Hi, here's the next project: an enclosed benchtop liquid handling robot for small biology and diagnostics labs. Their staff pipette plates by hand for hours, and the results vary with who did it. They want to load the deck, shut the door, start a run from a browser and walk away. We expect to build 150 a year.

It has to hold twelve items on the standard 127.76 x 85.48 mm plate footprint, up to 150 mm tall, including a plate shaker that needs a serial lead. It should work eight wells at a time on the standard 9 mm pitch, 2 to 200 microlitres a well, and carry two reagents at once, each in its own row of tips. It uses disposable 200 microlitre tips. Their socket fits a taper of 4.75 mm at the end, growing 0.07 mm per mm over 10 mm. A fitted tip reaches 50 mm below that end, and a row of eight takes about 70 N to push on. Tips must land within 0.5 mm of a well's centre. Used tips go into a bin that can be emptied without opening the work area. The labware has codes on its underside, and the robot should check for itself what stands where.

The bench bay is 1200 mm wide and 900 mm deep. Shut, the robot may take 750 mm of that depth. There's a shelf 1350 mm above the bench, and the door has to open under it. The bench takes 100 kg. I want a loading opening at least 300 mm high and a door that moves with one hand, under 30 N. Opening it must cut the motors in hardware, without the run losing its place. Everything near the samples gets wiped with 70% ethanol, and spills will happen. Power comes from an ordinary 100 to 240 V socket through a standard C13 cord.

The designer's answer:

## What the bench and the tips ask for

Three load cases follow from the brief:

- **Tip pickup.** A row needs 70 N, so I size each head for 80 N, or 10 N a tip.
- **Deck.** One head pressing at 80 N plus a loaded shaker; I use 120 N on one position.
- **Door.** One hand, and it must stay where it is put at both ends.

Two reagents at once means two eight-channel heads, each with its own lift and its own pistons.

## Fitting twelve plates into the bay

| Choice | Taken | Alternative | Why it loses |
|---|---|---|---|
| Deck | 4 x 3, pitch 137.8 x 110.5 mm | 6 x 2 | two more columns: 1006 + 276 = 1282 mm wide, over 1200 |
| | | 3 x 4 | one more row: 665 + 110 = 775 mm deep, over 750 |
| Door | on swinging arms | flap hinged at the roof edge | upright it reaches 830 + 558 = 1388 mm, over 1350 |
| Side frames | 8 mm aluminium plate, about 8.6 kg each | the same in steel | 33 kg more for the pair: 113 kg, over 100 |
| Gantry | beam carried at both ends | arm from the left side | the farthest cone is about 750 mm out: 80 N x 750 mm = 60 N m on one 32 mm wide runner |

The two side frames stand on the floor plate and carry the deck, the Y rails, the Y belt motors and the door arms. The space under the deck holds the electronics at the left, cameras in the middle and the tip bin at the right, behind a folding front lid.

## A deck that can be seen through

Codes on the underside call for a clear deck. Two cameras and two lamps on the floor look up through a 562 x 322 x 6 mm glass pane. It lies on the ledges of two cross bars, 316 mm apart. If a strip only one plate wide (128 mm) carried the 120 N, its stress would be 120 x 316 / 4 / 768 = 12 MPa and its sag 0.5 mm. The same strip in polycarbonate would sag about 14 mm.

The pane is set flush with a stainless table on a 1 mm silicone bed. An aluminium grid locates the labware and lifts out for washing after two knobs are undone.

A nest must be larger than the plate: 0.54 mm in length and 0.62 mm in width. A loose plate could therefore sit 0.41 mm off centre, most of the 0.5 mm allowed. Four sprung balls in each nest push the plate against the two opposite walls, so its place is known.

## Moving two heads without losing the wells

The beam is a 36 x 92 mm aluminium box profile, 820 mm long. At 80 N in mid-span it bends 80 x 820³ / (48 x 69 000 x 1.53 million) = 0.009 mm. The heads hang 81 mm in front of it, so it must also resist twist, which an open channel does poorly.

X and Y run on miniature profile rails with toothed belts. One turn of a 20-tooth pulley is 40 mm, so a full motor step is 0.2 mm. Y has a motor at each side. With one motor, the drag of the far runner would act 852 mm from the belt and skew the beam.

Each head rides on its own rail and an 8 mm screw with 4 mm lead. Lifting or pressing 80 N takes about 0.11 N m at a friction of 0.2, against 0.27 N m at the set current. The lead angle is 10 degrees, close to the friction angle, so with the power off the head also relies on the motor's detent. A 2 mm lead, at 5 degrees, would lock down to a friction of about 0.09 but halve the speed. Hands reach under the heads once the door has cut the motors, so before release each head must be shown to stay up unpowered on a greased screw; if one sinks, the 2 mm lead is needed, and the same proof on it, as grease can bring friction down to about 0.1.

## Eight pistons on a 9 mm pitch

Each channel has its own 4 mm piston that moves air, so liquid stays in the tip. 200 microlitres takes 15.9 mm. The 20 mm stroke sweeps 251 microlitres, which leaves air to blow the tip clear. A 3 mm piston would need 28 mm. A 5 mm one would move 0.10 microlitres a full step instead of 0.06.

One bar drives all eight pistons from a 1 mm lead screw. Two springs hold the bar on one flank of the thread, so backlash stays out of small volumes. Driven 6 mm below its zero, the same bar pushes two rods that strip the tips, which saves an actuator on each head. The ejector is stepped by 0.4 mm a pair, so the tips break loose two at a time.

The bridge that carries the head is also the load cell that ends the pickup. Two cross bores leave webs 1.1 mm thick and 43 mm wide. At 80 N they see about 18 MPa: 11.5 from bending and 6.4 from the couple.

## A door that clears the shelf and stops the motors

The door is one 4 mm PET sheet bent round both front corners, on two 400 mm arms a side. It rises 391 mm and leans back about 12 degrees. Two gas springs carry most of its weight when it is shut and more than all of it when it is open, so it rests at both ends. The door switch and the stop button lie in series with the coil of the relay that feeds the motors. The controllers keep their supply, so the step counts survive.

For calibration a service key bridges the door switch. It springs back when let go: one that stays turned would let the heads move among a user's hands with nobody at the key. A limit on speed while it is held is still missed, so a head could strike the user's other hand at full speed. Before release the key's break contact must tell the controllers to hold the motors to a creep meanwhile. The model doesn't have this wire; a free input on the main board and the speed of the creep have to be worked out.

## Pieces, materials and processes at 150 a year

At this volume I avoid injection moulds. Sheet, plate and profile do most of the work.

| Piece | Material | Process and what it asks |
|---|---|---|
| Side frames | 5052, 8 mm | laser, mill, coat; rail seats masked |
| Floor, cabinet covers, lids | 5052, 2 and 3 mm | laser and bend; one bend radius per thickness, apart from the 40 mm corners |
| Table | stainless 304, 2 mm | laser, bend, passivate; flanges for stiffness |
| Grid | 6061, 8 mm | milled, anodised; nest corners relieved for the cutter |
| Door | PET, 4 mm | cut, bent hot; 40 mm corner radius |
| Beam, columns | 6063 | extruded profile, sawn; rail seats milled |
| Cylinder blocks, slides, bridges | 6061 | milled, anodised |
| Tip cones | 6061 | turned, anodised |
| Pistons | stainless 304 | turned, ground; lead-in for the O-ring |
| Seal plates | acetal | milled; they also guide the pistons |
| Ejectors, belt clamps | PA12 | printed from powder |
| Bin | PETG | vacuum formed; 4 degrees of draft |

Bought: rails, motors, belts, drag chains, gas springs, ball plungers, O-rings, switches, cameras, lamps, the 24 V 150 W supply, a C14 inlet with switch and fuse, and a small computer. Its four USB and two RS232 sockets serve the cameras and the device ports on the back panel.

## Order of assembly

1. Cameras, lamps and the wired electronics box go on the floor, then the side frames.
2. Box lid, bin shelf, cross bars, table, glass and back panel.
3. Y rails, motors and switches, then the finished gantry and its belts.
4. Each pipette module is built and leak-tested on the bench, then screwed to the carriage.
5. Grid, corner covers, front lid, door with its arms and gas springs, then the other covers.
6. Earth and interlock test, then calibration.

## Check against the brief

| Target | Verdict |
|---|---|
| 1200 mm wide, 750 mm deep | met: 1006 over the door screws, 665 from handle to mains switch |
| 900 mm bench | met: the front lid folds 204 mm forward, leaving 71 mm behind for the plug |
| Open under 1350 mm | met: 1223 mm |
| 100 kg | met: 80 kg |
| Twelve positions, 150 mm tall | met: 185 mm under the raised modules, 182 mm under fitted tips |
| Opening 300 mm | met: 378 mm |
| Eight wells at 9 mm, two reagents | met: two rows of eight cones, each row on its own lift |
| Tip socket | taper met: 5.45 mm across at 10 mm, which is 4.75 + 10 x 0.07; the seal is to be tested |
| Shaker's serial lead | met: two RS232 ports on the back panel, inside the work area |
| 200 microlitres | met: 251 swept |
| 2 microlitres | to be tested; it is 32 full motor steps |
| 70 N a row | met: even 80 N takes 0.11 of the lift motor's 0.27 N m |
| Within 0.5 mm of the well | to be tested |
| Door under 30 N | to be tested; estimate 19 N at most |
| Motors cut, place kept | cut: met by the circuit, except while the service key is held, when the limit on speed is still missed; tested on every unit. Place: to be tested; the count survives, but an axis that was moving or is pushed by hand must home again |
| Codes read from below | to be tested at the deck's corners |
| Separate bin access | met, through the front lid. Its safety is open: the lid has no switch, and fingers fit up through the 24 mm tip slot into the path of running heads. The slot needs a chute that keeps them out, or the lid a switch that cuts the motors |
| Start from a browser | not shown: the computer has Wi-Fi and Ethernet, but its software isn't in the model and has to be written |
| Ethanol, spills | to be tested; the electronics lid sheds liquid but is not watertight |
| 100 to 240 V, C13 cord | cord: met by the inlet. Voltage: to be tested at 100 V; the supply is ordered with a full-range input, as the plain one of its size has to be switched by hand between 115 and 230 V |

Weak spots I accept: the rear left position lies partly under the parked heads, so tall items go in there with 185 mm of headroom. At 80 N a head's back plate bends enough to move the cones about 0.25 mm sideways, and it springs back once the tips are on.

design.py (build123d, millimetres) builds the pieces and their assembly, and ends with product, the parts list, where each made piece names the folder of its shop programs. Its other words: bodies: what moves as one, the first standing still; joins: how the copies of a body hold; joints: a tree, each at 0 in the pose drawn; stops: copies that meet at the end of a range; loops: pins that close a linkage; couples: gears, screws, belts and cables; followers: pushed along until they touch; springs: their two ends; order: each copy with the way it comes from, and how far; show: about six seconds of the product at work; yearly: how many are made in a year; spec: the ratings, loads, sizes and flows of such a product; harnesses: wires and cables with their ends, holds and runs, cut to length. Part 1 of 5:

FILE: design.py
"""Enclosed benchtop liquid handling robot with two eight-channel 200 microlitre pipette modules."""
import math
from build123d import *

LEFT, RIGHT, FRONT, BACK, DOWN, UP = (-1, 0, 0), (1, 0, 0), (0, -1, 0), (0, 1, 0), (0, 0, -1), (0, 0, 1)
SIDES, CUT = (-1, 1), Mode.SUBTRACT
ON, UNDER = (Align.CENTER, Align.CENTER, Align.MIN), (Align.CENTER, Align.CENTER, Align.MAX)
CLEAR = {2.5: 2.9, 3: 3.4, 4: 4.5, 5: 5.5, 8: 9}  # clearance holes
CLINCH = {3: 4.2, 4: 5.4, 5: 6.4}  # holes for self-clinching nuts
PIN_SEAT, BEARING_SEAT, BUSH_SEAT = 4.97, 15.99, 10  # reamed for an ISO 8734 pin, an F625 bearing and a plastic bush
BEARING_RIM, BEARING_RIM_T = 18, 1  # the F625's flange
DOWEL_D, DOWEL_L, DOWEL_IN, DOWEL_SEAT, DOWEL_FIT = 3, 12, 7, 2.97, 3.02  # ISO 8734 pins that set the heads square to the deck

# Cabinet; pairs of numbers are y and z on a side frame
HALF, DEPTH, HEIGHT, CORNER_R, WRAP = 500, 620, 830, 40, 102
T, BEND = 2, 4  # sheet thickness and outside bend radius
INNER, PLATE = 434, 8
OUTER, EDGE_X, LAP_X, REAR, CEILING = INNER + PLATE, INNER + PLATE / 2, INNER + 1.5 * PLATE, DEPTH - T, HEIGHT - T
SKIRT_Z, FLOOR_Z, FLOOR_T, DECK_Z, FASCIA_Z = 35, 40, 3, 272, 650
THROAT_Y, FASCIA_Y, ROOF_Y, PANEL_Y, PANEL_TOP, SLOT_X, FOOT_H = 45, 10, 80, 567, 466, 470, 13
FEET = [(s * 452, y) for s in SIDES for y in (58, 580)]
FLOOR_YS, FASCIA_YS, ROOF_YS, REAR_ZS = (100, 330, 540), (30, 65), (110, 350, 590), (70, 300, 540, 790)
TABLE_HOLES, PANEL_HOLES = [(160, 256), (400, 256), (520, 256)], [(590, 320), (590, 440)]
CORNER_HOLES, BIN_HOLES = [(115, 95), (115, 210)], [(70, 72), (160, 72)]
LID_PIVOT, LID_HALF, LID_PUSH, LID_SWING, CATCH, CATCH_Y = (14, 47), 440, 0.77, 98.7, (-303.5, 180), 5.5
CATCH_HOLES = [(CATCH_Y + 18, CATCH[1] + s * 12) for s in SIDES]
DAMPER_ENDS = [(17, 107), (165, 185)]  # on the lid and on the electronics box
SERIAL_X, USB_X, PORT_ZS, SERIAL_PITCH, USB_PITCH, CORD_SLOT = 306, 358, (351, 377), 25, 28, (333, 328)
SERIAL_HOLES, USB_HOLES = ([(x + s * pitch / 2, z) for z in PORT_ZS for s in SIDES] for x, pitch in ((SERIAL_X, SERIAL_PITCH), (USB_X, USB_PITCH)))

# Deck
GRID_X, GRID_Y, GRID_SIZE, GLASS, GLASS_T = -37, 282, (600, 364), (562, 322), 6
SBS, NEST, NEST_PITCH = (127.76, 85.48), (128.3, 86.1), (137.8, 110.5)  # ANSI/SLAS 1 footprint and its nest
NESTS = [((i - 1.5) * NEST_PITCH[0], (j - 1) * NEST_PITCH[1]) for j in range(3) for i in range(4)]
NEST_PLAY, LOADED, BALL_OUT, BALL_Z = (NEST[0] - SBS[0], NEST[1] - SBS[1]), 5, 1, 2.8
DEEP_WELL_H, PLATE_LIFT = 50, 20  # the plate in the first nest, and the height from which a hand lowers it
KNOBS, KNOB_FIT = [(0, 176), (294, 0)], 6
BAR_W, BAR_H, LEDGE, BED, BAR_ZS = 15, 30, 6, 1, (-23, -11)
BAR_YS = (58, *[GRID_Y + s * (GLASS[1] / 2 - LEDGE + BAR_W / 2) for s in SIDES])
WASTE, BIN, BIN_AT = (300, 172), (170, 250, 110), (343, 165, 88)

# Door: two arms a side; a place on an arm is its distance from the pivot
DOOR_T, BLOCK_Y, BLOCK_ZS, HANDLE_HALF, HANDLE_OUT, HANDLE_Z, HANDLE_D, HANDLE_R = 4, 60, (326, 626), 330, 35, 316, 10, 15
ARM_L, ARM_W, ARM_X, ARM_DROOPS, SWING, STRUT_AT, STRIKER_AT = 400, 26, 455.8, (36, 26), 59, 95, 55
STRUT_FOOT, STRUT_X, SPACER_D, SPACER_L, POST_D, POST_L = (215, 358), ARM_X + 17.5, 14, HALF - T - OUTER, 16, ARM_X + PLATE - OUTER
PIVOTS = [(BLOCK_Y + ARM_L * math.cos(math.radians(a)), z + ARM_L * math.sin(math.radians(a))) for z, a in zip(BLOCK_ZS, ARM_DROOPS)]


def on_arm(along, above=0, swing=0):
    a = math.radians(swing - ARM_DROOPS[0])
    return PIVOTS[0][0] - along * math.cos(a) + above * math.sin(a), PIVOTS[0][1] + along * math.sin(a) + above * math.cos(a)


DOOR_STOP = on_arm(160, (ARM_W + SPACER_D) / 2, SWING)  # one cover spacer stops the open door
SPACERS = [DOOR_STOP, (603, 600), (150, 300), (540, 300)]

# Gantry, parked at the rear left
HOME_X, HOME_Y, X_TRAVEL, Y_TRAVEL, Z_TRAVEL = -317, 425, 634, 286, 190
RAIL_15 = dict(w=15, h=10, pitch=40, top=16, gap=4, wide=32, long=58.8, holes=25, deep=4)  # miniature profile rails, long carriages
RAIL_12 = dict(w=12, h=8, pitch=25, top=13, gap=3, wide=27, long=45.4, holes=20, deep=3.5)
X_RAIL_L, Y_RAIL_L, Z_RAIL_L, RAIL_SINK = 720, 400, 248, 4.5
Y_RAIL, Y_BLOCK = (275, 664), (440, 664)
Y_DOWELS = [(Y_BLOCK[0] + s * 18, Y_BLOCK[1] + (RAIL_15["wide"] + DOWEL_D) / 2) for s in SIDES]  # they lie on the carriage's datum side
END_X = INNER - RAIL_15["top"] - PLATE
BEAM_Y, BEAM_Z, BEAM_W, BEAM_H, BEAM_ROW, BRACKET_W = 506, 591, 36, 92, 41, 26
BEAM_FRONT, BEAM_BACK, BRACKET_X, SHELF_Z = BEAM_Y - BEAM_W / 2, BEAM_Y + BEAM_W / 2, END_X - BRACKET_W / 2, BEAM_H / 2 + RAIL_15["top"]
COVER_HALF, COVER_H, COVER_T, BEAD_D = END_X - BRACKET_W - 0.5, 120, 3, 5
COVER_HOLES = [(120 * i, s * BEAM_ROW) for i in range(-3, 4) for s in SIDES]
BEAM_ENDS, BRACKET_ENDS = [(BEAM_Y + 8, BEAM_Z + s * BEAM_ROW) for s in SIDES], [(BEAM_FRONT - PLATE / 2, BEAM_Z + s * 25) for s in SIDES]
BELT_LEAD, BELT_W, BELT_LAND, BELT_BACK, BELT_OUT, CLAMP_REACH = 40, 10, 0.25, 0.4, 8, 20  # 2 mm pitch on 20 teeth, set to 15 N a strand
PITCH_R = BELT_LEAD / math.tau
Y_BELT_Z, Y_MOTOR_Y, Y_IDLER_Y, Y_CLAMP_Y, X_PULLEY_X = 710, 590, 40, 500, 375
Y_CLAMP_Z, X_CLAMP_Y, X_CLAMP_Z = Y_BELT_Z - PITCH_R - CLAMP_REACH, BEAM_BACK + PLATE, BEAM_Z + SHELF_Z + PLATE / 2
X_BELT_Z, X_MOTOR_Y = X_CLAMP_Z - CLAMP_REACH - PITCH_R, X_CLAMP_Y + 3 * BELT_OUT
MOUNT_HOLES = [(X_MOTOR_Y + 17, X_BELT_Z + s * 14) for s in SIDES]
CLAMP_HALF, CLAMP_FOOT, BUFFER_D, TENSION_SLOTS = 15, 5, 12, [(-29, 0), (-16, 0)]
Y_STOPS = [(Y_CLAMP_Y + d, 692) for d in (CLAMP_HALF + BUFFER_D / 2, -CLAMP_HALF - BUFFER_D / 2 - Y_TRAVEL)]
NEMA_17, NEMA_14, NEMA_11 = (42.3, 48, 31, 3, 4.5), (35, 52, 26, 3, 4), (28, 45, 23, 2.5, 2.5)  # side, length, hole pitch, thread and its depth
X_LINK = dict(inside=(18, 40), outside=(23, 51), pitch=33, hole=4.5, holes=24)  # drag chains
Y_LINK = dict(inside=(10, 15), outside=(15, 24), pitch=20, hole=3.5, holes=8)
CHAIN_R, CHAIN_RUN, TRAY_Z, TRAY_HOLES = 38, 44, 676, [(530, 662), (560, 662)]
Y_CHAIN_X, ANCHORS = -421, [(400, 801), (530, 726)]  # fixed and moving end
GUARD_TIE, LAMP_WAY = (-390, 589), (27, 802)
ANCHOR_HOLES = [[(y + s * 22, z - 15) for s in SIDES] for y, z in ANCHORS]
CARRIAGE_Z, LOW_ROW_Z, ANGLE_HALF, SHELF_SCREW_X, YOKE_SCREW_X, CLAMP_T = 473, 481, 45, 37, 22, 14

# Column of a module: x runs outward from its lead screw
COLUMN_U, COLUMN_W, COLUMN_D, COLUMN_L, FOOT_Z, CAP_T = 72, 30, 90, 250, DECK_Z + 185, 5
COLUMN_Z, COLUMN_TOP = FOOT_Z + CAP_T + COLUMN_L / 2, FOOT_Z + CAP_T + COLUMN_L
LIP, FIN_X, FIN_ZS, SEAT_X, Z_RAIL_Y, Z_SCREW_Y, Z_LEAD = 7, -22, (-101, 50), 9, -3, 18, 4
FIN_EDGE, FOOT_TAB = FIN_X - 5, (-24, 28)
CAP_HOLES, MODULE_HOLES = [(0, s * (COLUMN_D - LIP) / 2) for s in SIDES], [(s * (COLUMN_U + FIN_X), COLUMN_Z + z) for s in SIDES for z in FIN_ZS]
MODULE_STOPS = [(s * (COLUMN_U + FIN_EDGE - 3.5), LOW_ROW_Z) for s in SIDES]  # a module is slid inward against this screw's head
SLIDE_Z, SLIDE_H, SLIDE_X, SLIDE_HOLES = FOOT_Z + CAP_T + Z_TRAVEL, 48, -26, [(-20, 20), (-11, -6)]
BRIDGE_Z, PLATE_Y = SLIDE_Z + SLIDE_H, HOME_Y + COLUMN_D / 2
ANGLE_LEGS = (X_CLAMP_Y - PLATE_Y - PLATE, BEAM_Z - SHELF_Z - CARRIAGE_Z)
SLIDE_FACE, BRIDGE_DOWELS = SEAT_X - RAIL_12["top"], [(-20, 11), (-21, -12)]
SLIDE_FRONT, SHOULDER_Y = (Z_RAIL_Y + s * RAIL_12["wide"] / 2 for s in SIDES)
Z_NUT_HOLES = [(s * 8, Z_SCREW_Y) for s in SIDES]
CELL_X, CELL_PITCH, CELL_BORE, GAUGE_Y = 26, 5, 5.8, -10  # the load cell in the bridge
X_LOOP, X_CHAIN_Z, X_CHAIN_START, X_CHAIN_END = CHAIN_R + X_LINK["outside"][0] / 2, TRAY_Z + X_LINK["outside"][1] / 2, -8, HOME_X + 18
X_CHAIN_Y, X_CHAIN_ZS = PLATE_Y + PLATE + 11 + X_LOOP, [X_CHAIN_Z + s * X_LINK["holes"] / 2 for s in SIDES]
TRAY_BACK, LINK_T = X_CHAIN_Y + X_LOOP, (X_LINK["outside"][0] - X_LINK["inside"][0]) / 2

# Head of a module: x runs outward from its row of cones
HEAD_U, HEAD_D, BLOCK_W, BLOCK_H, SPINE_T, CONE_L, CONE_BORE, EJECTOR_H = 14, 88, 16, 38, 5, 22, 1.6, 14.3
CHANNELS = [(0, 9 * (k - 3.5)) for k in range(8)]  # ANSI/SLAS 4 pitch
CYLINDER_Z = DECK_Z + 232 + CONE_L
SEAL_Z, SEAL_T, COMB_Z, PISTON_D, PISTON_L = CYLINDER_Z + BLOCK_H, 6, 579, 4, 44.5
STROKE, OVERTRAVEL, DRIVE_X, DRIVE_LEAD, DRIVE_Z, DRIVE_T = 20, 6, 7, 1, 615, 6  # 251 microlitres swept
RODS, ROD_Z, ROD_L, CLIP_Z, SPRING_Z, SPRING_D, SPRING_WIRE = [(0, s * 39.5) for s in SIDES], 519, 59, 575.4, 552, 5.8, 0.6
GUIDES, GUIDE_Z, GUIDE_L, GUIDE_CLIP_Z, GUIDE_SEAT, SLEEVE_D, SLEEVE_L = [(4.5, s * 27) for s in SIDES], SEAL_Z - 12, 92, 641, 3.97, 6, 12
BAR_TOP, PRELOAD_Z, PAD_ROOM, STRIKER, STRIKER_OUT, EJECT_STEP = COMB_Z + T + PLATE, COMB_Z + T + SLEEVE_L, 0.8, (-4, -38), 4, 0.4
SEAL_HOLES, NUT_HOLES = [(x, s * y) for x, y in ((-5, 27), (5, 9)) for s in SIDES], [(DRIVE_X, s * 10) for s in SIDES]
COMB_HOLES = [(5.5, s * y) for y in (18, 36) for s in SIDES]
SPINE_HOLES = [[(s * y, z) for s in SIDES] for y, z in ((27, CYLINDER_Z + 12), (9, CYLINDER_Z + 28), (16.5, DRIVE_Z + 3), (30, BRIDGE_Z + 4))]
RIBBON_W, LOOP_Y = 20, 27.3  # the flat cable hangs free in the column, between its front lip and the slide
FACE_HOLES, LOOP_ZS, MOTOR_PLATE_W = [(x, BRIDGE_Z + 4) for x in (0, 10)], (728, 662), 36
RIBBON_HOLES = [(-8, s * 5 - LOOP_Y) for s in SIDES]
PORT_Z, SENSOR_BOARD_Z, TUBE_D, TUBE_WALL, TUBE_R, SENSOR_H = SEAL_Z - 5, 683, 1.6, 0.55, 3, 4
TUBE_PATH = [(3, 0), (12, 0), (17, SENSOR_BOARD_Z - PORT_Z), (9, SENSOR_BOARD_Z - PORT_Z)]

# Electrics
BOX_X, BOX_Y, BOX_TOP, BOX_YS = -312, 8, 235, (70, 330, 590)
GASKET_T, GASKET_GAP, BOX_LID_HOLES, KEY_AT = 1.5, 1.2, [(y, BOX_TOP - 12) for y in (140, 350, 560)], (95, 95)
BUTTONS, FAN_AT, FAN_PITCH, INLET_AT, GROMMET_AT = [(-405, 207), (-364, 207)], (-372, 115), 71.5, (-390, 100), (160, 62)
ROCKER_AT, ROCKER_TILT, POLES, STEM_L = (0, 14, 2), 9, [(0, s * 3.4) for s in SIDES], 8.5  # the inlet's two-pole switch
FULCRUM, BLADE_TILT, BLADE_L, BLADE_T, HORN_X, NOSE_D, NOSE_L = 11, 12, 16.6, 0.5, 2.85, 2.5, 4  # its contact blades and plungers
NOSE_OUT = (FULCRUM * math.cos(math.radians(BLADE_TILT)) - BLADE_T - NOSE_D / 2) / math.cos(math.radians(BLADE_TILT + ROCKER_TILT))
ANTENNA_AT, ANTENNA_SOCKET = (INLET_AT[0], 216), (0, -23, 40)
EARTH_STUDS, FRAME_EARTH = [(598, 62), (575, 62)], (565, 56)  # the incoming earth has the first stud to itself
SUPPLY_AT, SUPPLY_PITCH, COMPUTER_AT, COMPUTER_PITCH = (450, 102), (117, 77), (556, 193), (100, 66)
MAIN_AT, MAIN_SIZE, CARRIAGE_BOARD_Z, CARRIAGE_SIZE, SENSOR_SIZE = (275, 140), (150, 110), 776, (100, 84), (80, 30)
CAMERAS, LAMP_YS, LAMP_L, TOP_LAMP_Y = [(GRID_X + s * NEST_PITCH[0], GRID_Y) for s in SIDES], (100, 464), 440, 48
D_SUB = [(1.385 * k, 1.42 * (-1) ** k) for k in range(-4, 5)]
SOCKETS = [(x, s * 12) for x in (-28, -6, 22) for s in SIDES]  # on the computer: four USB, two serial
SWITCH_PITCH, SWITCH_TAGS, LEVER_AT, LEVER_L = 9.5, (-8, 0.8, 8), (-8.6, 7.6, 3.2), 16
LEVER_FREE, LEVER_PRESSED, LEVER_STOP = 12.5, 3.5, 2  # degrees; it switches at 5
SWITCH_TIP = LEVER_AT[1] + LEVER_L * math.sin(math.radians(LEVER_PRESSED)) + 0.15
ROLLER_R, ROLLER_RISE, SWITCH_SLOTS = 2.4, 3.4, [(s * 13.5, -1) for s in SIDES]
ROLLER_TOP = (Pos(LEVER_AT) * Rot(0, 0, LEVER_PRESSED) * Pos(LEVER_L, ROLLER_RISE)).position.Y + ROLLER_R


def seat(point, way, across=None):
    """A place whose z axis points along way."""
    return Plane(point, x_dir=across, z_dir=way).location


def flat(z, points, way=UP):
    return [seat((x, y, z), way) for x, y in points]


def facing(y, points, way=FRONT):
    return [seat((x, y, z), way) for x, z in points]


def sideways(x, points, way=RIGHT):
    return [seat((x, y, z), way) for y, z in points]


def both(x, points, outward=1):
    return [p for s in SIDES for p in sideways(s * x, points, (s * outward, 0, 0))]


def corners(w, h, at=(0, 0)):
    return [(at[0] + a * w / 2, at[1] + b * h / 2) for a in SIDES for b in SIDES]


def within(frames, places):
    return [f * p for f in frames for p in places]


def board_holes(size, at=(0, 0)):
    return corners(size[0] - 10, size[1] - 10, at)


def rail_holes(rail, length):
    n = int((length - 12) // rail["pitch"]) + 1
    return [rail["pitch"] * (k - (n - 1) / 2) for k in range(n)]


def switch_at(tip, points, normal, height=SWITCH_TIP, plate=T):
    """The place of a microswitch, on its plate, whose pressed lever ends level with tip."""
    return seat(Vector(tip) - Vector(points) * height, normal, Vector(points).cross(Vector(normal))) * Pos(0, 0, plate)


DOOR_SWITCH = switch_at((-OUTER, *on_arm(STRIKER_AT, -2.5)), Vector(0, *on_arm(0, 1)) - Vector(0, *PIVOTS[0]), LEFT) * Pos(-6.4, 0.05)
Y_SWITCH = switch_at((-INNER, Y_CLAMP_Y, Y_CLAMP_Z - CLAMP_FOOT), UP, RIGHT, ROLLER_TOP)  # the belt clamp runs over it and trips it 4 before the buffer
X_SWITCH = switch_at((-END_X, PLATE_Y + PLATE, 707), LEFT, BACK)
Z_SWITCHES = [switch_at((HOME_X + s * 18, PLATE_Y, BRIDGE_Z + PLATE), DOWN, FRONT) for s in SIDES]
PLUNGER_SWITCH = switch_at((-BLOCK_W / 2, -31, BAR_TOP + STRIKER_OUT + 2 + STROKE), DOWN, RIGHT, plate=0)
SWITCH_HOLES = [(s * SWITCH_PITCH / 2, 0) for s in SIDES]
SENSOR_HOLES = [(s * 21, SENSOR_BOARD_Z) for s in SIDES]
PLUNGERS = [Pos(x, y, BALL_Z) * p for x, y in NESTS for p in facing(NEST[1] / 2, [(-48, 0), (48, 0)]) + sideways(NEST[0] / 2, [(-27, 0), (27, 0)], LEFT)]


def drill(places, d, depth=PLATE):
    with Locations(*places):
        Cylinder(d / 2, depth, align=UNDER, mode=CUT)


def ream(places, d, depth):  # blind, with room under the reamer
    drill(places, round(d - 0.2, 1), depth + 1)
    drill(places, d, depth)


def countersink(places, d, depth):  # for ISO 10642 heads
    drill(places, CLEAR[d], depth)
    with Locations(*places):
        Cone(d / 2, 1.12 * d, 0.62 * d, align=UNDER, mode=CUT)


def block(xs, ys, zs, mode=Mode.ADD):
    with Locations((sum(xs) / 2, sum(ys) / 2, sum(zs) / 2)):
        Box(*[abs(b - a) for a, b in (xs, ys, zs)], mode=mode)


def flange(start, end, inward, way, height, t=T):
    """A square bend of inside radius t and its flange, along the outside corner from start to end."""
    with BuildPart() as p:
        with BuildSketch(Plane(start, x_dir=inward, z_dir=Vector(inward).cross(Vector(way)))):
            with Locations((2 * t, 2 * t)):
                Circle(2 * t)
                Circle(t, mode=CUT)
            Rectangle(2 * t, 2 * t, align=Align.MIN, mode=Mode.INTERSECT)
            with Locations((0, 2 * t)):
                Rectangle(t, height - 2 * t, align=Align.MIN)
        run = Vector(end) - Vector(start)
        extrude(amount=run.length, dir=run.normalized())
    return p.part


def slab(points, t, radius=0, plane=Plane.XY):
    """A plate with this outline and rounded corners."""
    with BuildPart() as p:
        with BuildSketch(plane) as s:
            Polygon(*points, align=None)
            if radius:
                fillet(s.vertices(), radius)
        extrude(amount=t, dir=plane.z_dir)
    return p.part


def window(plane, points, w, h, radius, depth=PLATE):
    """Cuts rounded openings into the piece being built, to both sides of the plane."""
    with BuildSketch(plane) as s:
        with Locations(*points):
            RectangleRounded(w, h, radius) if 2 * radius < min(w, h) else SlotOverall(max(w, h), min(w, h), rotation=90 * (h > w))
    extrude(s.sketch, amount=depth, both=True, mode=CUT)


def turned(profile):
    with BuildPart() as p:
        with BuildSketch(Plane.XZ):
            Polygon(*profile, align=None)
        revolve()
    return p.part


def ring(bore, d, length):
    return turned([(bore / 2, 0), (d / 2, 0), (d / 2, length), (bore / 2, length)])


# ---- Cabinet

def make_side_frame():  # rail and screw seats are masked from the paint
    with BuildPart() as p:
        with BuildSketch() as s:
            Polygon((THROAT_Y, FLOOR_Z), (REAR, FLOOR_Z), (REAR, CEILING), (FASCIA_Y + T, CEILING), (FASCIA_Y + T, FASCIA_Z), (THROAT_Y, FASCIA_Z), align=None)
            fillet(s.vertices().sort_by_distance((THROAT_Y, FASCIA_Z, 0))[0], 30)
            fillet(s.vertices().group_by(Axis.Y)[-1], 3)
        extrude(amount=PLATE)
        motor = (Y_MOTOR_Y, Y_BELT_Z)
        window(Plane.XY, [motor], 26.5, 22.5, 12)  # the motor slides to tighten the belt
        window(Plane.XY, corners(NEMA_17[2], NEMA_17[2], motor), 7.4, 3.4, 2)
        window(Plane.XY, [(380, 138)], 390, 136, 15)  # service opening
        window(Plane.XY, [(495, 796)], 90, 44, 15)  # cable ways
        window(Plane.XY, [(552, 682), LAMP_WAY], 18, 14, 7)
        drill(flat(PLATE, TABLE_HOLES + BOX_LID_HOLES), CLEAR[4])
        drill(flat(PLATE, PANEL_HOLES + CORNER_HOLES + BIN_HOLES + ANCHOR_HOLES[0] + [(Y_IDLER_Y, Y_BELT_Z), FRAME_EARTH]), 4)
        drill(flat(PLATE, SPACERS + [STRUT_FOOT] + [(y, DECK_Z - T + z) for y in BAR_YS for z in BAR_ZS]), CLEAR[5])
        drill(flat(PLATE, [(Y_RAIL[0] + d, Y_RAIL[1]) for d in rail_holes(RAIL_15, Y_RAIL_L)]), 3)
        drill(flat(PLATE, PIVOTS), 6)
        drill(flat(PLATE, Y_STOPS), PIN_SEAT)
        drill(flat(PLATE, [tuple(h.position)[1:] for h in within([DOOR_SWITCH, Y_SWITCH], flat(0, SWITCH_SLOTS))]), 3)
        drill(facing(FLOOR_Z, [(y, PLATE / 2) for y in FLOOR_YS]) + facing(CEILING, [(y, PLATE / 2) for y in FASCIA_YS + ROOF_YS], BACK)
              + sideways(REAR, [(z, PLATE / 2) for z in REAR_ZS]), 4, 13)
    return p.part


def make_floor():  # its front tongue meets the open lid as that lands on the bench
    under, rear = FLOOR_Z - FLOOR_T, REAR - 2 * FLOOR_T
    half = [(INNER - BEND, 22), (INNER - BEND, 40), (SLOT_X - 2, 40), (SLOT_X - 2, rear)]
    with BuildPart() as p:
        add(slab(half + [(-x, y) for x, y in half[::-1]], FLOOR_T, 3, Plane.XY.offset(under)))
        add(flange((BOX_X + 30, REAR, under), (INNER - BEND, REAR, under), FRONT, UP, 28, FLOOR_T))
        with BuildSketch(Plane.XY.offset(under)), Locations(*FEET):  # for M8 hexagon rivet nuts
            RegularPolygon(5.5, 6, major_radius=False)
        extrude(amount=FLOOR_T, mode=CUT)
        drill(flat(FLOOR_Z, [(s * EDGE_X, y) for s in SIDES for y in FLOOR_YS]), CLEAR[4])
        drill(flat(FLOOR_Z, [(BOX_X + 15, y) for y in BOX_YS]), CLINCH[4])
        drill(FIXINGS["optics"][1], CLEAR[3])
    return p.part


def make_side_cover():  # its outer face lies on z = 0; x runs to the rear
    front, h, lip = WRAP + 2, (HEIGHT - SKIRT_Z) / 2, HALF - SLOT_X
    with BuildPart() as p:
        block((front + BEND, DEPTH - BEND), (BEND - h, h - BEND), (0, T))
        add(flange((front, BEND - h, 0), (front, h - BEND, 0), RIGHT, UP, lip))
        add(flange((DEPTH, BEND - h, 0), (DEPTH, h - BEND, 0), LEFT, UP, HALF - LAP_X - 1))
        for s in SIDES:
            add(flange((front + BEND, s * h, 0), (DEPTH - BEND, s * h, 0), (0, -s, 0), UP, lip))
    return p.part


def make_corner_cover():
    h = (DECK_Z - T - SKIRT_Z) / 2
    with BuildPart() as p:
        with BuildSketch():
            with Locations((0, WRAP)):
                RectangleRounded(2 * HALF, 2 * WRAP, CORNER_R)
                RectangleRounded(2 * (HALF - T), 2 * (WRAP - T), CORNER_R - T, mode=CUT)
        extrude(amount=h, both=True)
        block((OUTER + BEND, HALF), (0, WRAP), (-h, h), Mode.INTERSECT)
        add(flange((OUTER, 0, -h), (OUTER, 0, h), RIGHT, BACK, 125))
        window(Plane.YZ.offset(OUTER), [(100, s * h) for s in SIDES], 140, 80, 5, T)
        drill(sideways(OUTER + T, [(y, z - SKIRT_Z - h) for y, z in CORNER_HOLES]), CLEAR[4])
        drill(sideways(OUTER + T, [(LID_PIVOT[0], s * (LID_PIVOT[1] - SKIRT_Z - h)) for s in SIDES]), 5.3)
    return p.part


def make_bottom_lid():
    w, top = LID_HALF - BEND, DECK_Z - 4
    with BuildPart() as p:
        block((-w, w), (0, T), (SKIRT_Z, top - BEND))
        add(flange((-w, 0, top), (w, 0, top), DOWN, BACK, 12))  # popped out, it leaves 11 for the fingers
        for s in SIDES:
            add(flange((s * LID_HALF, 0, SKIRT_Z), (s * LID_HALF, 0, top - BEND), (-s, 0, 0), BACK, 23))
        drill(facing(0, BUTTONS), 31)
        drill(both(LID_HALF, [LID_PIVOT]), CLEAR[4])
    return p.part


def make_lid_bracket():  # spot-welded behind the lid, for the damper
    with BuildPart() as p:
        block((BEND - T, 32), (T, 2 * T), (-20, 20))
        add(flange((-T, T, -20), (-T, T, 20), RIGHT, BACK, 26))
        drill(sideways(0, [(DAMPER_ENDS[0][0], 0)]), CLINCH[5])
    return p.part


def slots(job):
    """Slots for these screws, so that the side frames can be set parallel to the gantry."""
    places = FIXINGS[job][1]
    plane = Plane(places[0].position, RIGHT, Plane(places[0]).z_dir)
    window(plane, [plane.to_local_coords(p.position) for p in places], 6, CLEAR[4], 3)


def make_fascia():
    with BuildPart() as p:
        block((-LAP_X, LAP_X), (FASCIA_Y, FASCIA_Y + T), (FASCIA_Z + BEND, HEIGHT - BEND))
        add(flange((-LAP_X, FASCIA_Y, HEIGHT), (LAP_X, FASCIA_Y, HEIGHT), DOWN, BACK, ROOF_Y - FASCIA_Y - 1))
        add(flange((1 - INNER, FASCIA_Y, FASCIA_Z), (INNER - 1, FASCIA_Y, FASCIA_Z), UP, BACK, 16))
        slots("fascia")
        drill(FIXINGS["top lamp"][1], CLEAR[3])
    return p.part


def make_roof():  # narrower in front, where the door arms rise
    half = [(LAP_X, ROOF_Y + BEND), (LAP_X, 440), (SLOT_X - 1, 440), (SLOT_X - 1, REAR - BEND)]
    with BuildPart() as p:
        add(slab(half + [(-x, y) for x, y in half[::-1]], T, 2, Plane.XY.offset(CEILING)))
        for y, inward, w in ((ROOF_Y, BACK, 380), (REAR, FRONT, INNER - 1)):
            add(flange((-w, y, HEIGHT), (w, y, HEIGHT), inward, DOWN, 30))
        slots("roof")
    return p.part


def make_rear_cover():
    plane = Plane.XZ.offset(-DEPTH)
    with BuildPart() as p:
        add(slab([(-LAP_X, SKIRT_Z), (LAP_X, SKIRT_Z), (LAP_X, HEIGHT), (-LAP_X, HEIGHT)], T, 2, plane))
        window(plane, [(-368, 150)], 104, 190, 5)
        window(plane, [CORD_SLOT], 110, 30, 15)
        window(plane, [(x, 110 + 12 * k) for x in (-70, 70) for k in range(8)], 120, 5, 3)
        slots("rear")
    return p.part


def make_back_panel():
    w, low, plane = INNER - BEND, DECK_Z - 22, Plane.XZ.offset(-PANEL_Y)
    with BuildPart() as p:
        block((-w, w), (PANEL_Y, PANEL_Y + T), (low, PANEL_TOP - BEND))
        add(flange((-w, PANEL_Y, PANEL_TOP), (w, PANEL_Y, PANEL_TOP), DOWN, BACK, REAR - PANEL_Y - 1))
        for s in SIDES:
            add(flange((s * INNER, PANEL_Y, DECK_Z), (s * INNER, PANEL_Y, PANEL_TOP - BEND), (-s, 0, 0), BACK, 35))
        window(plane, [CORD_SLOT], 88, 20, 10)
        window(plane, [(SERIAL_X, z) for z in PORT_ZS], 19, 11, 2)  # D-sub 9
        window(plane, [(USB_X, z) for z in PORT_ZS], 15.5, 8, 1)  # USB-A
        drill(facing(PANEL_Y, SERIAL_HOLES), 3.1)
        drill(facing(PANEL_Y, USB_HOLES), CLEAR[3])
        drill(facing(PANEL_Y, [(SERIAL_X - 20, PORT_ZS[1] + 24)]), CLEAR[5])
        drill(both(INNER, PANEL_HOLES), CLEAR[4])
    return p.part


def make_electronics_box():
    x, wide, low, wall = BOX_X + T, INNER + BOX_X, FLOOR_Z + BEND, Plane.YZ.offset(BOX_X)
    front, rear = Plane.XZ.offset(-BOX_Y), Plane.XZ.offset(-REAR)
    with BuildPart() as p:
        block((BOX_X, x), (BOX_Y + BEND, REAR - BEND), (low, BOX_TOP))
        add(flange((x, BOX_Y, low), (x, BOX_Y, BOX_TOP), BACK, LEFT, wide))
        add(flange((x, REAR, low), (x, REAR, BOX_TOP), FRONT, LEFT, wide))
        add(flange((BOX_X, 45, FLOOR_Z), (BOX_X, 605, FLOOR_Z), UP, RIGHT, 24))
        window(wall, [COMPUTER_AT], 84, 50, 3)
        for k in range(-4, 5):  # fan grille
            window(front, [(FAN_AT[0], FAN_AT[1] + 8 * k)], round(2 * math.sqrt(38 ** 2 - (8 * k) ** 2)), 5, 3)
        window(rear, [INLET_AT], 27.5, 47.5, 1)
        window(rear, [(BOX_X - 18, COMPUTER_AT[1])], 16, 18, 1)  # RJ45
        window(rear, [(-385, 135 + 8.5 * k) for k in range(8)], 60, 5, 3)
        drill(facing(REAR, [ANTENNA_AT], BACK), CLEAR[8])
        drill(facing(BOX_Y, BUTTONS) + sideways(x, [KEY_AT]), 22.2)
        drill(sideways(x, DAMPER_ENDS[1:]), CLEAR[5])
        drill(FIXINGS["fan"][1] + FIXINGS["box"][1], CLEAR[4])
        drill(FIXINGS["supply"][1] + FIXINGS["computer"][1], CLEAR[3])
        drill(sideways(x, board_holes(MAIN_SIZE, MAIN_AT) + [MAIN_AT] + CATCH_HOLES), CLINCH[3])
        drill(sideways(x, EARTH_STUDS), 4)
        drill(sideways(x, [GROMMET_AT]), 12)
    return p.part


def make_box_lid():
    left, right, top, front, rear, lip = GASKET_GAP - INNER, BOX_X + T + BEND, BOX_TOP + T, BOX_Y + BEND, REAR - BEND, BAR_YS[2] + 12
    with BuildPart() as p:
        block((left + BEND, right - BEND), (front, rear), (BOX_TOP, top))
        add(flange((left, front, top), (left, rear, top), RIGHT, DOWN, 22))
        add(flange((right, front, top), (right, lip - BEND, top), LEFT, DOWN, 11))
        add(flange((right, lip, BOX_TOP), (right, rear, BOX_TOP), LEFT, UP, 11))
        for y, inward in ((BOX_Y, BACK), (REAR, FRONT)):
            add(flange((left + BEND, y, BOX_TOP), (right - BEND, y, BOX_TOP), inward, UP, 29))
        drill(sideways(left + T, BOX_LID_HOLES), CLINCH[4])
    return p.part


def make_box_gasket():  # between that lid and the side frame, squeezed by a fifth
    z = BOX_LID_HOLES[0][1]
    with BuildPart() as p:
        block((THROAT_Y, REAR - BEND), (z - 8, z + 10), (0, GASKET_T))
        drill(flat(GASKET_T, BOX_LID_HOLES), CLEAR[4])
    return p.part


def make_switch_plate():  # its slots set the point at which the switch trips, 2 each way
    with BuildPart() as p:
        add(slab([(-17.5, -8), (17.5, -8), (17.5, 6), (-17.5, 6)], T, 2, Plane.XY.offset(-T)))
        window(Plane.XY, SWITCH_SLOTS, CLEAR[3], CLEAR[3] + 4, 2)
        drill(flat(0, SWITCH_HOLES), 2)
    return p.part


# ---- Deck

def make_table():
    w, under, top = INNER - BEND, DECK_Z - T, Plane.XY.offset(DECK_Z)
    half = [(HALF, 0), (HALF, WRAP), (OUTER + 1, WRAP), (OUTER + 1, THROAT_Y - 1), (w, THROAT_Y - 1), (w, PANEL_Y - BEND)]
    with BuildPart() as p:
        with BuildSketch(Plane.XY.offset(under)) as s:
            Polygon(*half, *[(-x, y) for x, y in half[::-1]], align=None)
            fillet(s.vertices().group_by(Axis.Y)[0], CORNER_R)
        extrude(amount=T)
        for ys in ((THROAT_Y - 1, BAR_YS[1] + 8), (BAR_YS[2] - 8, BAR_YS[2] + 8)):  # between its flanges it reaches to the frames
            block((0.5 - INNER, INNER - 0.5), ys, (under, DECK_Z))
        add(flange((-w, PANEL_Y, DECK_Z), (w, PANEL_Y, DECK_Z), FRONT, DOWN, 25))
        for s in SIDES:
            for a, b in ((BAR_YS[1] + 10, BAR_YS[2] - 10), (BAR_YS[2] + 10, PANEL_Y - BEND)):
                add(flange((s * INNER, a, DECK_Z), (s * INNER, b, DECK_Z), (-s, 0, 0), DOWN, 25))
        window(top, [(GRID_X, GRID_Y)], GLASS[0] + 1, GLASS[1] + 1, 5.5)
        window(top, [WASTE], 24, 110, 12)
        drill(flat(DECK_Z, [(GRID_X + x, GRID_Y + y) for x, y in KNOBS]), CLINCH[5])
        drill(both(INNER, TABLE_HOLES), CLINCH[4])
    return p.part


BAR_SECTION = [(-BAR_W / 2, -BAR_H), (BAR_W / 2, -BAR_H), (BAR_W / 2, T - GLASS_T - BED), (BAR_W / 2 - LEDGE - 1, T - GLASS_T - BED), (BAR_W / 2 - LEDGE - 1, 0), (-BAR_W / 2, 0)]


def make_cross_bar():  # its ledge carries the glass
    with BuildPart() as p:
        add(slab(BAR_SECTION, 2 * INNER, 0, Plane.YZ.offset(-INNER)))
        drill(both(INNER, [(0, z) for z in BAR_ZS]), 5, 17)
    return p.part


def make_glass():
    with BuildPart() as p:
        with BuildSketch():
            RectangleRounded(*GLASS, 5)
        extrude(amount=GLASS_T)
    return p.part


def make_glass_bed():  # the glass hangs flush with the table while the silicone cures, so that the bed takes up its tolerance
    with BuildPart() as p:
        with BuildSketch(Plane.XY.offset(-BED)):
            RectangleRounded(GLASS[0] + 1, GLASS[1] + 1, 5.5)
            Rectangle(GLASS[0] - 2 * LEDGE, GLASS[1] - 2 * LEDGE, mode=CUT)
        extrude(amount=BED + GLASS_T)
        add(make_glass(), mode=CUT)
    return p.part


def make_grid():
    with BuildPart() as p:
        with BuildSketch():
            RectangleRounded(*GRID_SIZE, 8)
            with Locations(*NESTS):
                Rectangle(*NEST, mode=CUT)
        extrude(amount=PLATE)
        chamfer(p.edges().group_by(Axis.Z)[-1], 1)
        drill(flat(PLATE, [c for n in NESTS for c in corners(NEST[0] - 2, NEST[1] - 2, n)]), 6.5)
        window(Plane.XY, KNOBS[:1], KNOB_FIT + 1, KNOB_FIT, KNOB_FIT / 2)  # the knobs' shoulders set the grid by a slot and a reamed hole
        drill(flat(PLATE, KNOBS[1:]), KNOB_FIT)
        drill(PLUNGERS, 4, 5)  # drilled and reamed with an angle head that stands in the nest
    return p.part


def bin_form(wall):
    """The bin's inside grown by wall, with 4 degrees of draft."""
    with BuildPart() as p:
        with BuildSketch(Plane.XY.offset(BIN[2])):
            RectangleRounded(BIN[0] - 16 + 2 * wall, BIN[1] - 16 + 2 * wall, 28 + wall)
        extrude(amount=1.5 - BIN[2] - wall, taper=4)
        fillet(p.edges().group_by(Axis.Z)[0], 12 + wall)
    return p.part


def make_bin():
    with BuildPart() as p:
        add(bin_form(1.5))
        with BuildSketch(Plane.XY.offset(BIN[2])):
            RectangleRounded(*BIN[:2], 36)
        extrude(amount=-1.5)
        add(bin_form(0), mode=CUT)
    return p.part


def make_bin_shelf():
    left, front, rear, z = BIN_AT[0] - BIN[0] / 2 - 5, 34, BIN_AT[1] + BIN[1] / 2 + T, BIN_AT[2]
    xs, ys = (left + BEND, INNER - BEND), (front + BEND, rear - BEND)
    with BuildPart() as p:
        block(xs, ys, (z - T, z))
        add(flange((xs[0], front, z), (xs[1], front, z), BACK, DOWN, z - FLOOR_Z))
        add(flange((INNER, THROAT_Y, z), (INNER, ys[1], z), LEFT, DOWN, 26))
        add(flange((left, ys[0], z), (left, ys[1], z), RIGHT, DOWN, z - FLOOR_Z))
        add(flange((xs[0], rear, z - T), (xs[1], rear, z - T), FRONT, UP, BIN[2] + 8))
        drill(sideways(INNER, BIN_HOLES), CLEAR[4])
    return p.part


# ---- Door

def make_door():
    with BuildPart() as p:
        with BuildSketch(Plane.XY.offset(DECK_Z)):
            with Locations((0, WRAP)):
                RectangleRounded(2 * HALF, 2 * WRAP, CORNER_R)
                RectangleRounded(2 * (HALF - DOOR_T), 2 * (WRAP - DOOR_T), CORNER_R - DOOR_T, mode=CUT)
        extrude(amount=HEIGHT - DECK_Z)
        split(bisect_by=Plane.XZ.offset(2 - WRAP))
        drill(FIXINGS["door"][1], 5)
        drill(FIXINGS["handle"][1], 6)
    return p.part


HANDLE_LEG = HANDLE_OUT - 1  # it stands on a washer


def make_handle():
    with BuildPart() as p:
        with BuildLine():
            FilletPolyline((-HANDLE_HALF, 0), (-HANDLE_HALF, -HANDLE_LEG), (HANDLE_HALF, -HANDLE_LEG), (HANDLE_HALF, 0), radius=HANDLE_R)
        with BuildSketch(Plane.XZ), Locations((-HANDLE_HALF, 0)):
            Circle(HANDLE_D / 2)
        sweep()
        drill(facing(0, [(s * HANDLE_HALF, 0) for s in SIDES], BACK), 5, 12)
    return p.part


BLOCK_X = ARM_X + PLATE + 2.8
BLOCK_L = round(HALF - DOOR_T - BLOCK_X, 1)
DOOR_BLOCK = [(0, 0), (14.5, 0), (15, 0.5), (15, 17), (18.5, 17), (19, 17.5), (19, BLOCK_L - 0.5), (18.5, BLOCK_L), (0, BLOCK_L)]
BLOCK_LOCK = seat((0, 13, 8), BACK)  # a set screw locks the pivot


def make_door_block():
    with BuildPart() as p:
        add(turned(DOOR_BLOCK))
        drill([seat((0, 0, 0), DOWN)], 6, 17)
        drill([BLOCK_LOCK * Pos(0, 0, 2)], 4, 15)
        drill(flat(BLOCK_L, [(s * 11, 0) for s in SIDES]), 4, 12)
    return p.part


def make_upper_arm():
    with BuildPart() as p:
        with BuildSketch(), Locations((ARM_L / 2, 0)):
            SlotCenterToCenter(ARM_L, ARM_W)
        extrude(amount=PLATE)
        drill(flat(PLATE, [(0, 0), (ARM_L, 0)]), BUSH_SEAT)
    return p.part


def make_lower_arm():
    with BuildPart() as p:
        add(make_upper_arm())
        drill([Pos(STRUT_AT, 0, PLATE)], 5)
        drill([Pos(STRIKER_AT, 0, PLATE)], PIN_SEAT)
    return p.part


def pillar(d, length):
    return [(0, 0), (d / 2 - 0.5, 0), (d / 2, 0.5), (d / 2, length - 0.5), (d / 2 - 0.5, length), (0, length)]


def make_cover_spacer():
    with BuildPart() as p:
        add(turned(pillar(SPACER_D, SPACER_L)))
        drill([seat((0, 0, 0), DOWN), Pos(0, 0, SPACER_L)], 5, 15)
        drill([Pos(0, 0, SPACER_L)], 7, 2)  # clears the weld stud's flange
    return p.part


def make_strut_post():
    with BuildPart() as p:
        add(turned(pillar(POST_D, POST_L)))
        drill([Pos(0, 0, POST_L)], 5, POST_L)
    return p.part


# ---- Gantry

def make_end_plate():
    with BuildPart() as p:
        add(slab([(410, 470), (535, 470), (580, 600), (580, 722), (345, 722), (345, 690)], PLATE, 6))
        drill(flat(PLATE, corners(RAIL_15["holes"], RAIL_15["holes"], Y_BLOCK)), CLEAR[3])
        drill(flat(PLATE, BEAM_ENDS), CLEAR[5])
        drill(flat(PLATE, BRACKET_ENDS + MOUNT_HOLES + [(BEAM_BACK + PLATE / 2, X_BELT_Z)]), CLEAR[4])
        drill(flat(PLATE, Y_DOWELS), DOWEL_SEAT)
        drill(flat(PLATE, TRAY_HOLES), CLEAR[4])
        drill(flat(PLATE, ANCHOR_HOLES[1]), 4)
        drill(flat(PLATE, [(Y_CLAMP_Y + s * 9, Y_CLAMP_Z) for s in SIDES]), 3)
    return p.part


BEAM_VOID = (BEAM_W - 10, BEAM_H - 20, 3)


def make_beam():
    with BuildPart() as p:
        with BuildSketch(Plane.YZ):
            Rectangle(BEAM_W, BEAM_H)
            RectangleRounded(*BEAM_VOID, mode=CUT)
        extrude(amount=END_X, both=True)
        for s in SIDES:
            drill(flat(s * BEAM_H / 2, [(x, 0) for x in rail_holes(RAIL_15, X_RAIL_L)], (0, 0, s)), 3, 10)
        drill(facing(-BEAM_W / 2, COVER_HOLES), 3, 9)
        drill(facing(-BEAM_W / 2, corners(2 * BRACKET_X, 2 * BEAM_ROW)), 4, 12)
        drill(both(END_X, [(y - BEAM_Y, z - BEAM_Z) for y, z in BEAM_ENDS]), 5, 17)
        drill(facing(BEAM_W / 2, [(X_PULLEY_X + x, X_BELT_Z - BEAM_Z) for x, y in TENSION_SLOTS], BACK), 4, 12)
    return p.part


def make_beam_cover():  # a profile with a bead and a rib at each edge, and fine grooves along its middle and its screws
    with BuildPart() as p:
        with BuildSketch(Plane.YZ):
            Rectangle(COVER_H, COVER_T, align=ON[1:])
            with Locations(*[(s * (COVER_H - BEAD_D) / 2, COVER_T) for s in SIDES]):
                Circle(BEAD_D / 2)
            with Locations(*[(s * (COVER_H / 2 - 2 * BEAD_D), COVER_T) for s in SIDES]):
                Trapezoid(4, 1.5, 60, align=ON[1:])
            with Locations(*[(k * BEAM_ROW, COVER_T) for k in (-1, 0, 1)]):
                RegularPolygon(0.8, 4, mode=CUT)
        extrude(amount=COVER_HALF, both=True)
        drill(flat(COVER_T, COVER_HOLES), CLEAR[3])
    return p.part


def make_beam_bracket():  # it also stops the carriage
    with BuildPart() as p:
        Box(BRACKET_W, 2 * SHELF_Z + 6, PLATE, align=ON)
        countersink(flat(PLATE, [(0, s * BEAM_ROW) for s in SIDES]), 4, PLATE)
        drill(sideways(BRACKET_W / 2, [(z - BEAM_Z, PLATE / 2) for y, z in BRACKET_ENDS]), 4, 12)
    return p.part


def make_motor_bracket():  # the motor's face lies on y = 0
    x = X_PULLEY_X - END_X
    with BuildPart() as p:
        block((x + 6, 25), (-3, 0), (-23, 23))
        add(flange((x, -3, -23), (x, -3, 23), RIGHT, BACK, 30, 3))
        drill(facing(-3, [(0, 0)]), 22.5)
        drill(facing(-3, corners(NEMA_17[2], NEMA_17[2])), CLEAR[3])
        drill(sideways(x + 3, [(y - X_MOTOR_Y, z - X_BELT_Z) for y, z in MOUNT_HOLES]), CLINCH[4])
    return p.part


def make_tensioner():  # it carries the X idler; a screw through the end plate draws it along its slots
    end = END_X - X_PULLEY_X - 6
    with BuildPart() as p:
        block((-37, end), (-7, 7), (0, PLATE))
        window(Plane.XY, TENSION_SLOTS, CLEAR[4] + 4, CLEAR[4], 3)
        drill([Pos(0, 0, PLATE)], 4)
        drill(sideways(end, [(0, PLATE / 2)]), 4, 16)
    return p.part


def grip_belt():
    """Cuts the ribs that hold seven teeth of each end of the belt, and the holes for two screws."""
    block((-CLAMP_HALF, CLAMP_HALF), (CLAMP_REACH - BELT_BACK - 0.2, CLAMP_REACH + BELT_LAND), (2.5, CLAMP_T), CUT)
    with Locations((0, CLAMP_REACH + 0.5, CLAMP_T)), GridLocations(2, 1, 16, 1):
        Box(1.2, 1.1, CLAMP_T - 2.5, align=UNDER, mode=CUT)
    with Locations(*flat(CLAMP_T, [(s * 9, 0) for s in SIDES])):
        CounterBoreHole(CLEAR[3] / 2, 3.1, 4)


def make_belt_clamp():  # its foot is a cam with ramps of 30 degrees
    half = [(CLAMP_HALF - 3 / math.tan(math.radians(30)), -CLAMP_FOOT), (CLAMP_HALF, 3 - CLAMP_FOOT), (CLAMP_HALF, CLAMP_REACH + 6)]
    with BuildPart() as p:
        add(slab(half + [(-x, y) for x, y in half[::-1]], CLAMP_T, 2))
        grip_belt()
    return p.part

def make_belt_yoke():  # it grips the X belt and ties the carriage together behind the beam; y runs down
    low, row, w = X_CLAMP_Z - CARRIAGE_Z, X_CLAMP_Z - LOW_ROW_Z, YOKE_SCREW_X + 6
    half = [(CLAMP_HALF, -CLAMP_FOOT), (CLAMP_HALF, low - 55), (w, low - 25), (w, low - 5), (w - 5, low)]
    with BuildPart() as p:
        add(slab(half + [(-x, y) for x, y in half[::-1]], CLAMP_T, 2))
        block((-CLAMP_HALF, CLAMP_HALF), (PLATE, 2 * SHELF_Z), (-6, 0))
        block((5 - YOKE_SCREW_X, YOKE_SCREW_X - 5), (low - 16, low), (CLAMP_T, CLAMP_T + 10))
        grip_belt()
        with Locations((0, CLAMP_REACH + 2 * PITCH_R, 1.5)):  # the belt's other run passes freely
            Box(2 * CLAMP_HALF, 7, CLAMP_T, align=ON, mode=CUT)
        window(Plane.XY, [(0, 82)], 16, 70, 8, CLAMP_T)
        window(Plane.XY, [(s * YOKE_SCREW_X, row) for s in SIDES], CLEAR[4], CLEAR[4] + 1.5, 3, CLAMP_T)
    return p.part


def make_chain_tray():
    w, front, rear = END_X - BEND, PLATE_Y + PLATE + 2, TRAY_BACK
    with BuildPart() as p:
        block((-w, w), (front + BEND, rear - BEND), (TRAY_Z - T, TRAY_Z))
        add(flange((-w, front, TRAY_Z), (w, front, TRAY_Z), BACK, DOWN, 13))
        add(flange((-w, rear, TRAY_Z), (w, rear, TRAY_Z), FRONT, DOWN, 21))
        for s in SIDES:
            add(flange((s * END_X, BEAM_FRONT + BEND, TRAY_Z), (s * END_X, rear - BEND, TRAY_Z), (-s, 0, 0), DOWN, 21))
        drill(both(END_X, TRAY_HOLES), CLINCH[4])
    return p.part


def make_chain_wall():  # spot-welded behind the tray; it backs the chain's fixed run and reaches down behind the belt
    left, right, low, top = 120 - END_X, END_X - 1, TRAY_Z - 40, TRAY_Z + 66
    with BuildPart() as p:
        add(slab([(left, low), (right, low), (right, top), (left, top)], T, 4, Plane.XZ.offset(-TRAY_BACK - T)))
        drill(FIXINGS["x chain"][1], CLEAR[4])
    return p.part


def make_chain_anchor():
    x = INNER + Y_CHAIN_X
    with BuildPart() as p:
        block((BEND, 24), (-35, 35), (-T, 0))
        add(flange((0, -35, 0), (0, 35, 0), RIGHT, DOWN, 23))
        drill(sideways(T, [(s * 22, -15) for s in SIDES]), CLEAR[4])
        drill(flat(0, [(x + s * Y_LINK["holes"] / 2, 0) for s in SIDES]), CLINCH[3])
        window(Plane.XY, corners(8, 56, (x + 0.5, 0)), 2.5, 5, 2)  # for a cable tie
    return p.part


CHAIN_SHELF = Pos(T - END_X, *ANCHORS[1]) * Rot(0, 0, 180)


def make_chain_shelf():  # it roofs the Y belt and pulley: the chain lies on its tongue, and the cables turn inboard on its wing, tied at both ends of the turn
    x, y, z = (CHAIN_SHELF.inverse() * Pos(*GUARD_TIE)).position
    with BuildPart() as p:
        add(make_chain_anchor())
        for ys in ((y, -35), (35, 185)):
            block((BEND + 1, 21), ys, (-T, 0))
        add(slab([(x - 10, y - 20), (21, y - 20), (21, y + 18), (x - 10, y + 18)], T, 4, Plane.XY.offset(-T)))
        window(Plane.XY, [(x, y + s * 6) for s in SIDES], 5, 2.5, 2)
    return p.part


def make_carriage_shelf():
    w = HOME_X + END_X - BRACKET_W
    with BuildPart() as p:
        block((-w, w), (PLATE_Y + PLATE - BEAM_Y, X_CLAMP_Y - BEAM_Y), (0, PLATE))
        drill(flat(PLATE, corners(RAIL_15["holes"], RAIL_15["holes"])), CLEAR[3])
        drill(facing(PLATE_Y + PLATE - BEAM_Y, [(s * SHELF_SCREW_X, PLATE / 2) for s in SIDES]), 4, 13)
        drill(facing(X_CLAMP_Y - BEAM_Y, [(s * 9, PLATE / 2) for s in SIDES], BACK), 3, 9)
    return p.part


def make_carriage_angle():  # under the lower runner; its heel lies on the x axis
    deep, high = ANGLE_LEGS
    row = LOW_ROW_Z - CARRIAGE_Z - high
    with BuildPart() as p:
        block((-ANGLE_HALF, ANGLE_HALF), (-deep, 0), (-PLATE, 0))
        block((-ANGLE_HALF, ANGLE_HALF), (-PLATE, 0), (-high, 0))
        drill(flat(0, corners(RAIL_15["holes"], RAIL_15["holes"], (0, BEAM_Y - X_CLAMP_Y))), CLEAR[3])
        drill(facing(-deep, [(s * SHELF_SCREW_X, -PLATE / 2) for s in SIDES]), 4, 13)
        countersink(facing(-PLATE, [(s * YOKE_SCREW_X, row) for s in SIDES]), 4, PLATE)
        drill(facing(-PLATE, [(s * SHELF_SCREW_X, row) for s in SIDES]), 9)
    return p.part


CARRIAGE = seat((HOME_X, PLATE_Y + PLATE, 0), FRONT, RIGHT)


def make_carriage_plate():
    half = [(87, CARRIAGE_Z), (87, 726), (52, 726), (52, 819)]
    with BuildPart() as p:
        add(slab(half + [(-x, y) for x, y in half[::-1]], PLATE, 7))
        window(Plane.XY, [(0, CARRIAGE_BOARD_Z + 26)], 56, 18, 7)  # for the board's rear sockets
        shelves = flat(PLATE, corners(2 * SHELF_SCREW_X, 2 * SHELF_Z + PLATE, (0, BEAM_Z)))
        drill(shelves, CLEAR[4])
        drill(shelves, 8, 4.5)
        drill(flat(PLATE, MODULE_HOLES + MODULE_STOPS + [(X_CHAIN_END - HOME_X, z) for z in X_CHAIN_ZS]), 4)
        drill(within([CARRIAGE.inverse()], FIXINGS["carriage anchor"][1]), 4, T + PLATE)
        drill(flat(PLATE, board_holes(CARRIAGE_SIZE, (0, CARRIAGE_BOARD_Z))), 3)
        drill(within([CARRIAGE.inverse() * s for s in (X_SWITCH, *Z_SWITCHES)], flat(-T, SWITCH_SLOTS)), 3)
    return p.part


# ---- Pipette module

def column_section(stock=0):
    """With this much stock on the rail's seat; two fine grooves run down the front."""
    w, d = COLUMN_W / 2, COLUMN_D / 2
    web, x, y = w - 3.5, SEAT_X - stock, Z_RAIL_Y
    grooves = [(u + k, 1 - abs(k) - d) for u in (-7, 12) for k in (-1, 0, 1)]
    return [(-w, -d), *grooves, (w, -d), (w, d), (FIN_EDGE, d), (FIN_EDGE, d - LIP), (web, d - LIP), (web, y + 10), (SEAT_X, y + 8),
            *[(x, y + 8), (x, y - 8)] * (stock > 0), (SEAT_X, y - 8), (web, y - 10), (web, LIP - d), (-w, LIP - d)]


def make_column():
    with BuildPart() as p:
        add(slab(column_section(), COLUMN_L, 0.5, Plane.XY.offset(-COLUMN_L / 2)))
        drill(sideways(SEAT_X, [(Z_RAIL_Y, z) for z in rail_holes(RAIL_12, Z_RAIL_L)], LEFT), 3)
        with Locations(*[(FIN_X - 2, COLUMN_D / 2, s * z) for s in SIDES for z in FIN_ZS]):
            Box(8, 2 * LIP, CLEAR[4], mode=CUT)
        for s in SIDES:
            drill(flat(s * COLUMN_L / 2, CAP_HOLES, (0, 0, s)), 3, 10)
    return p.part
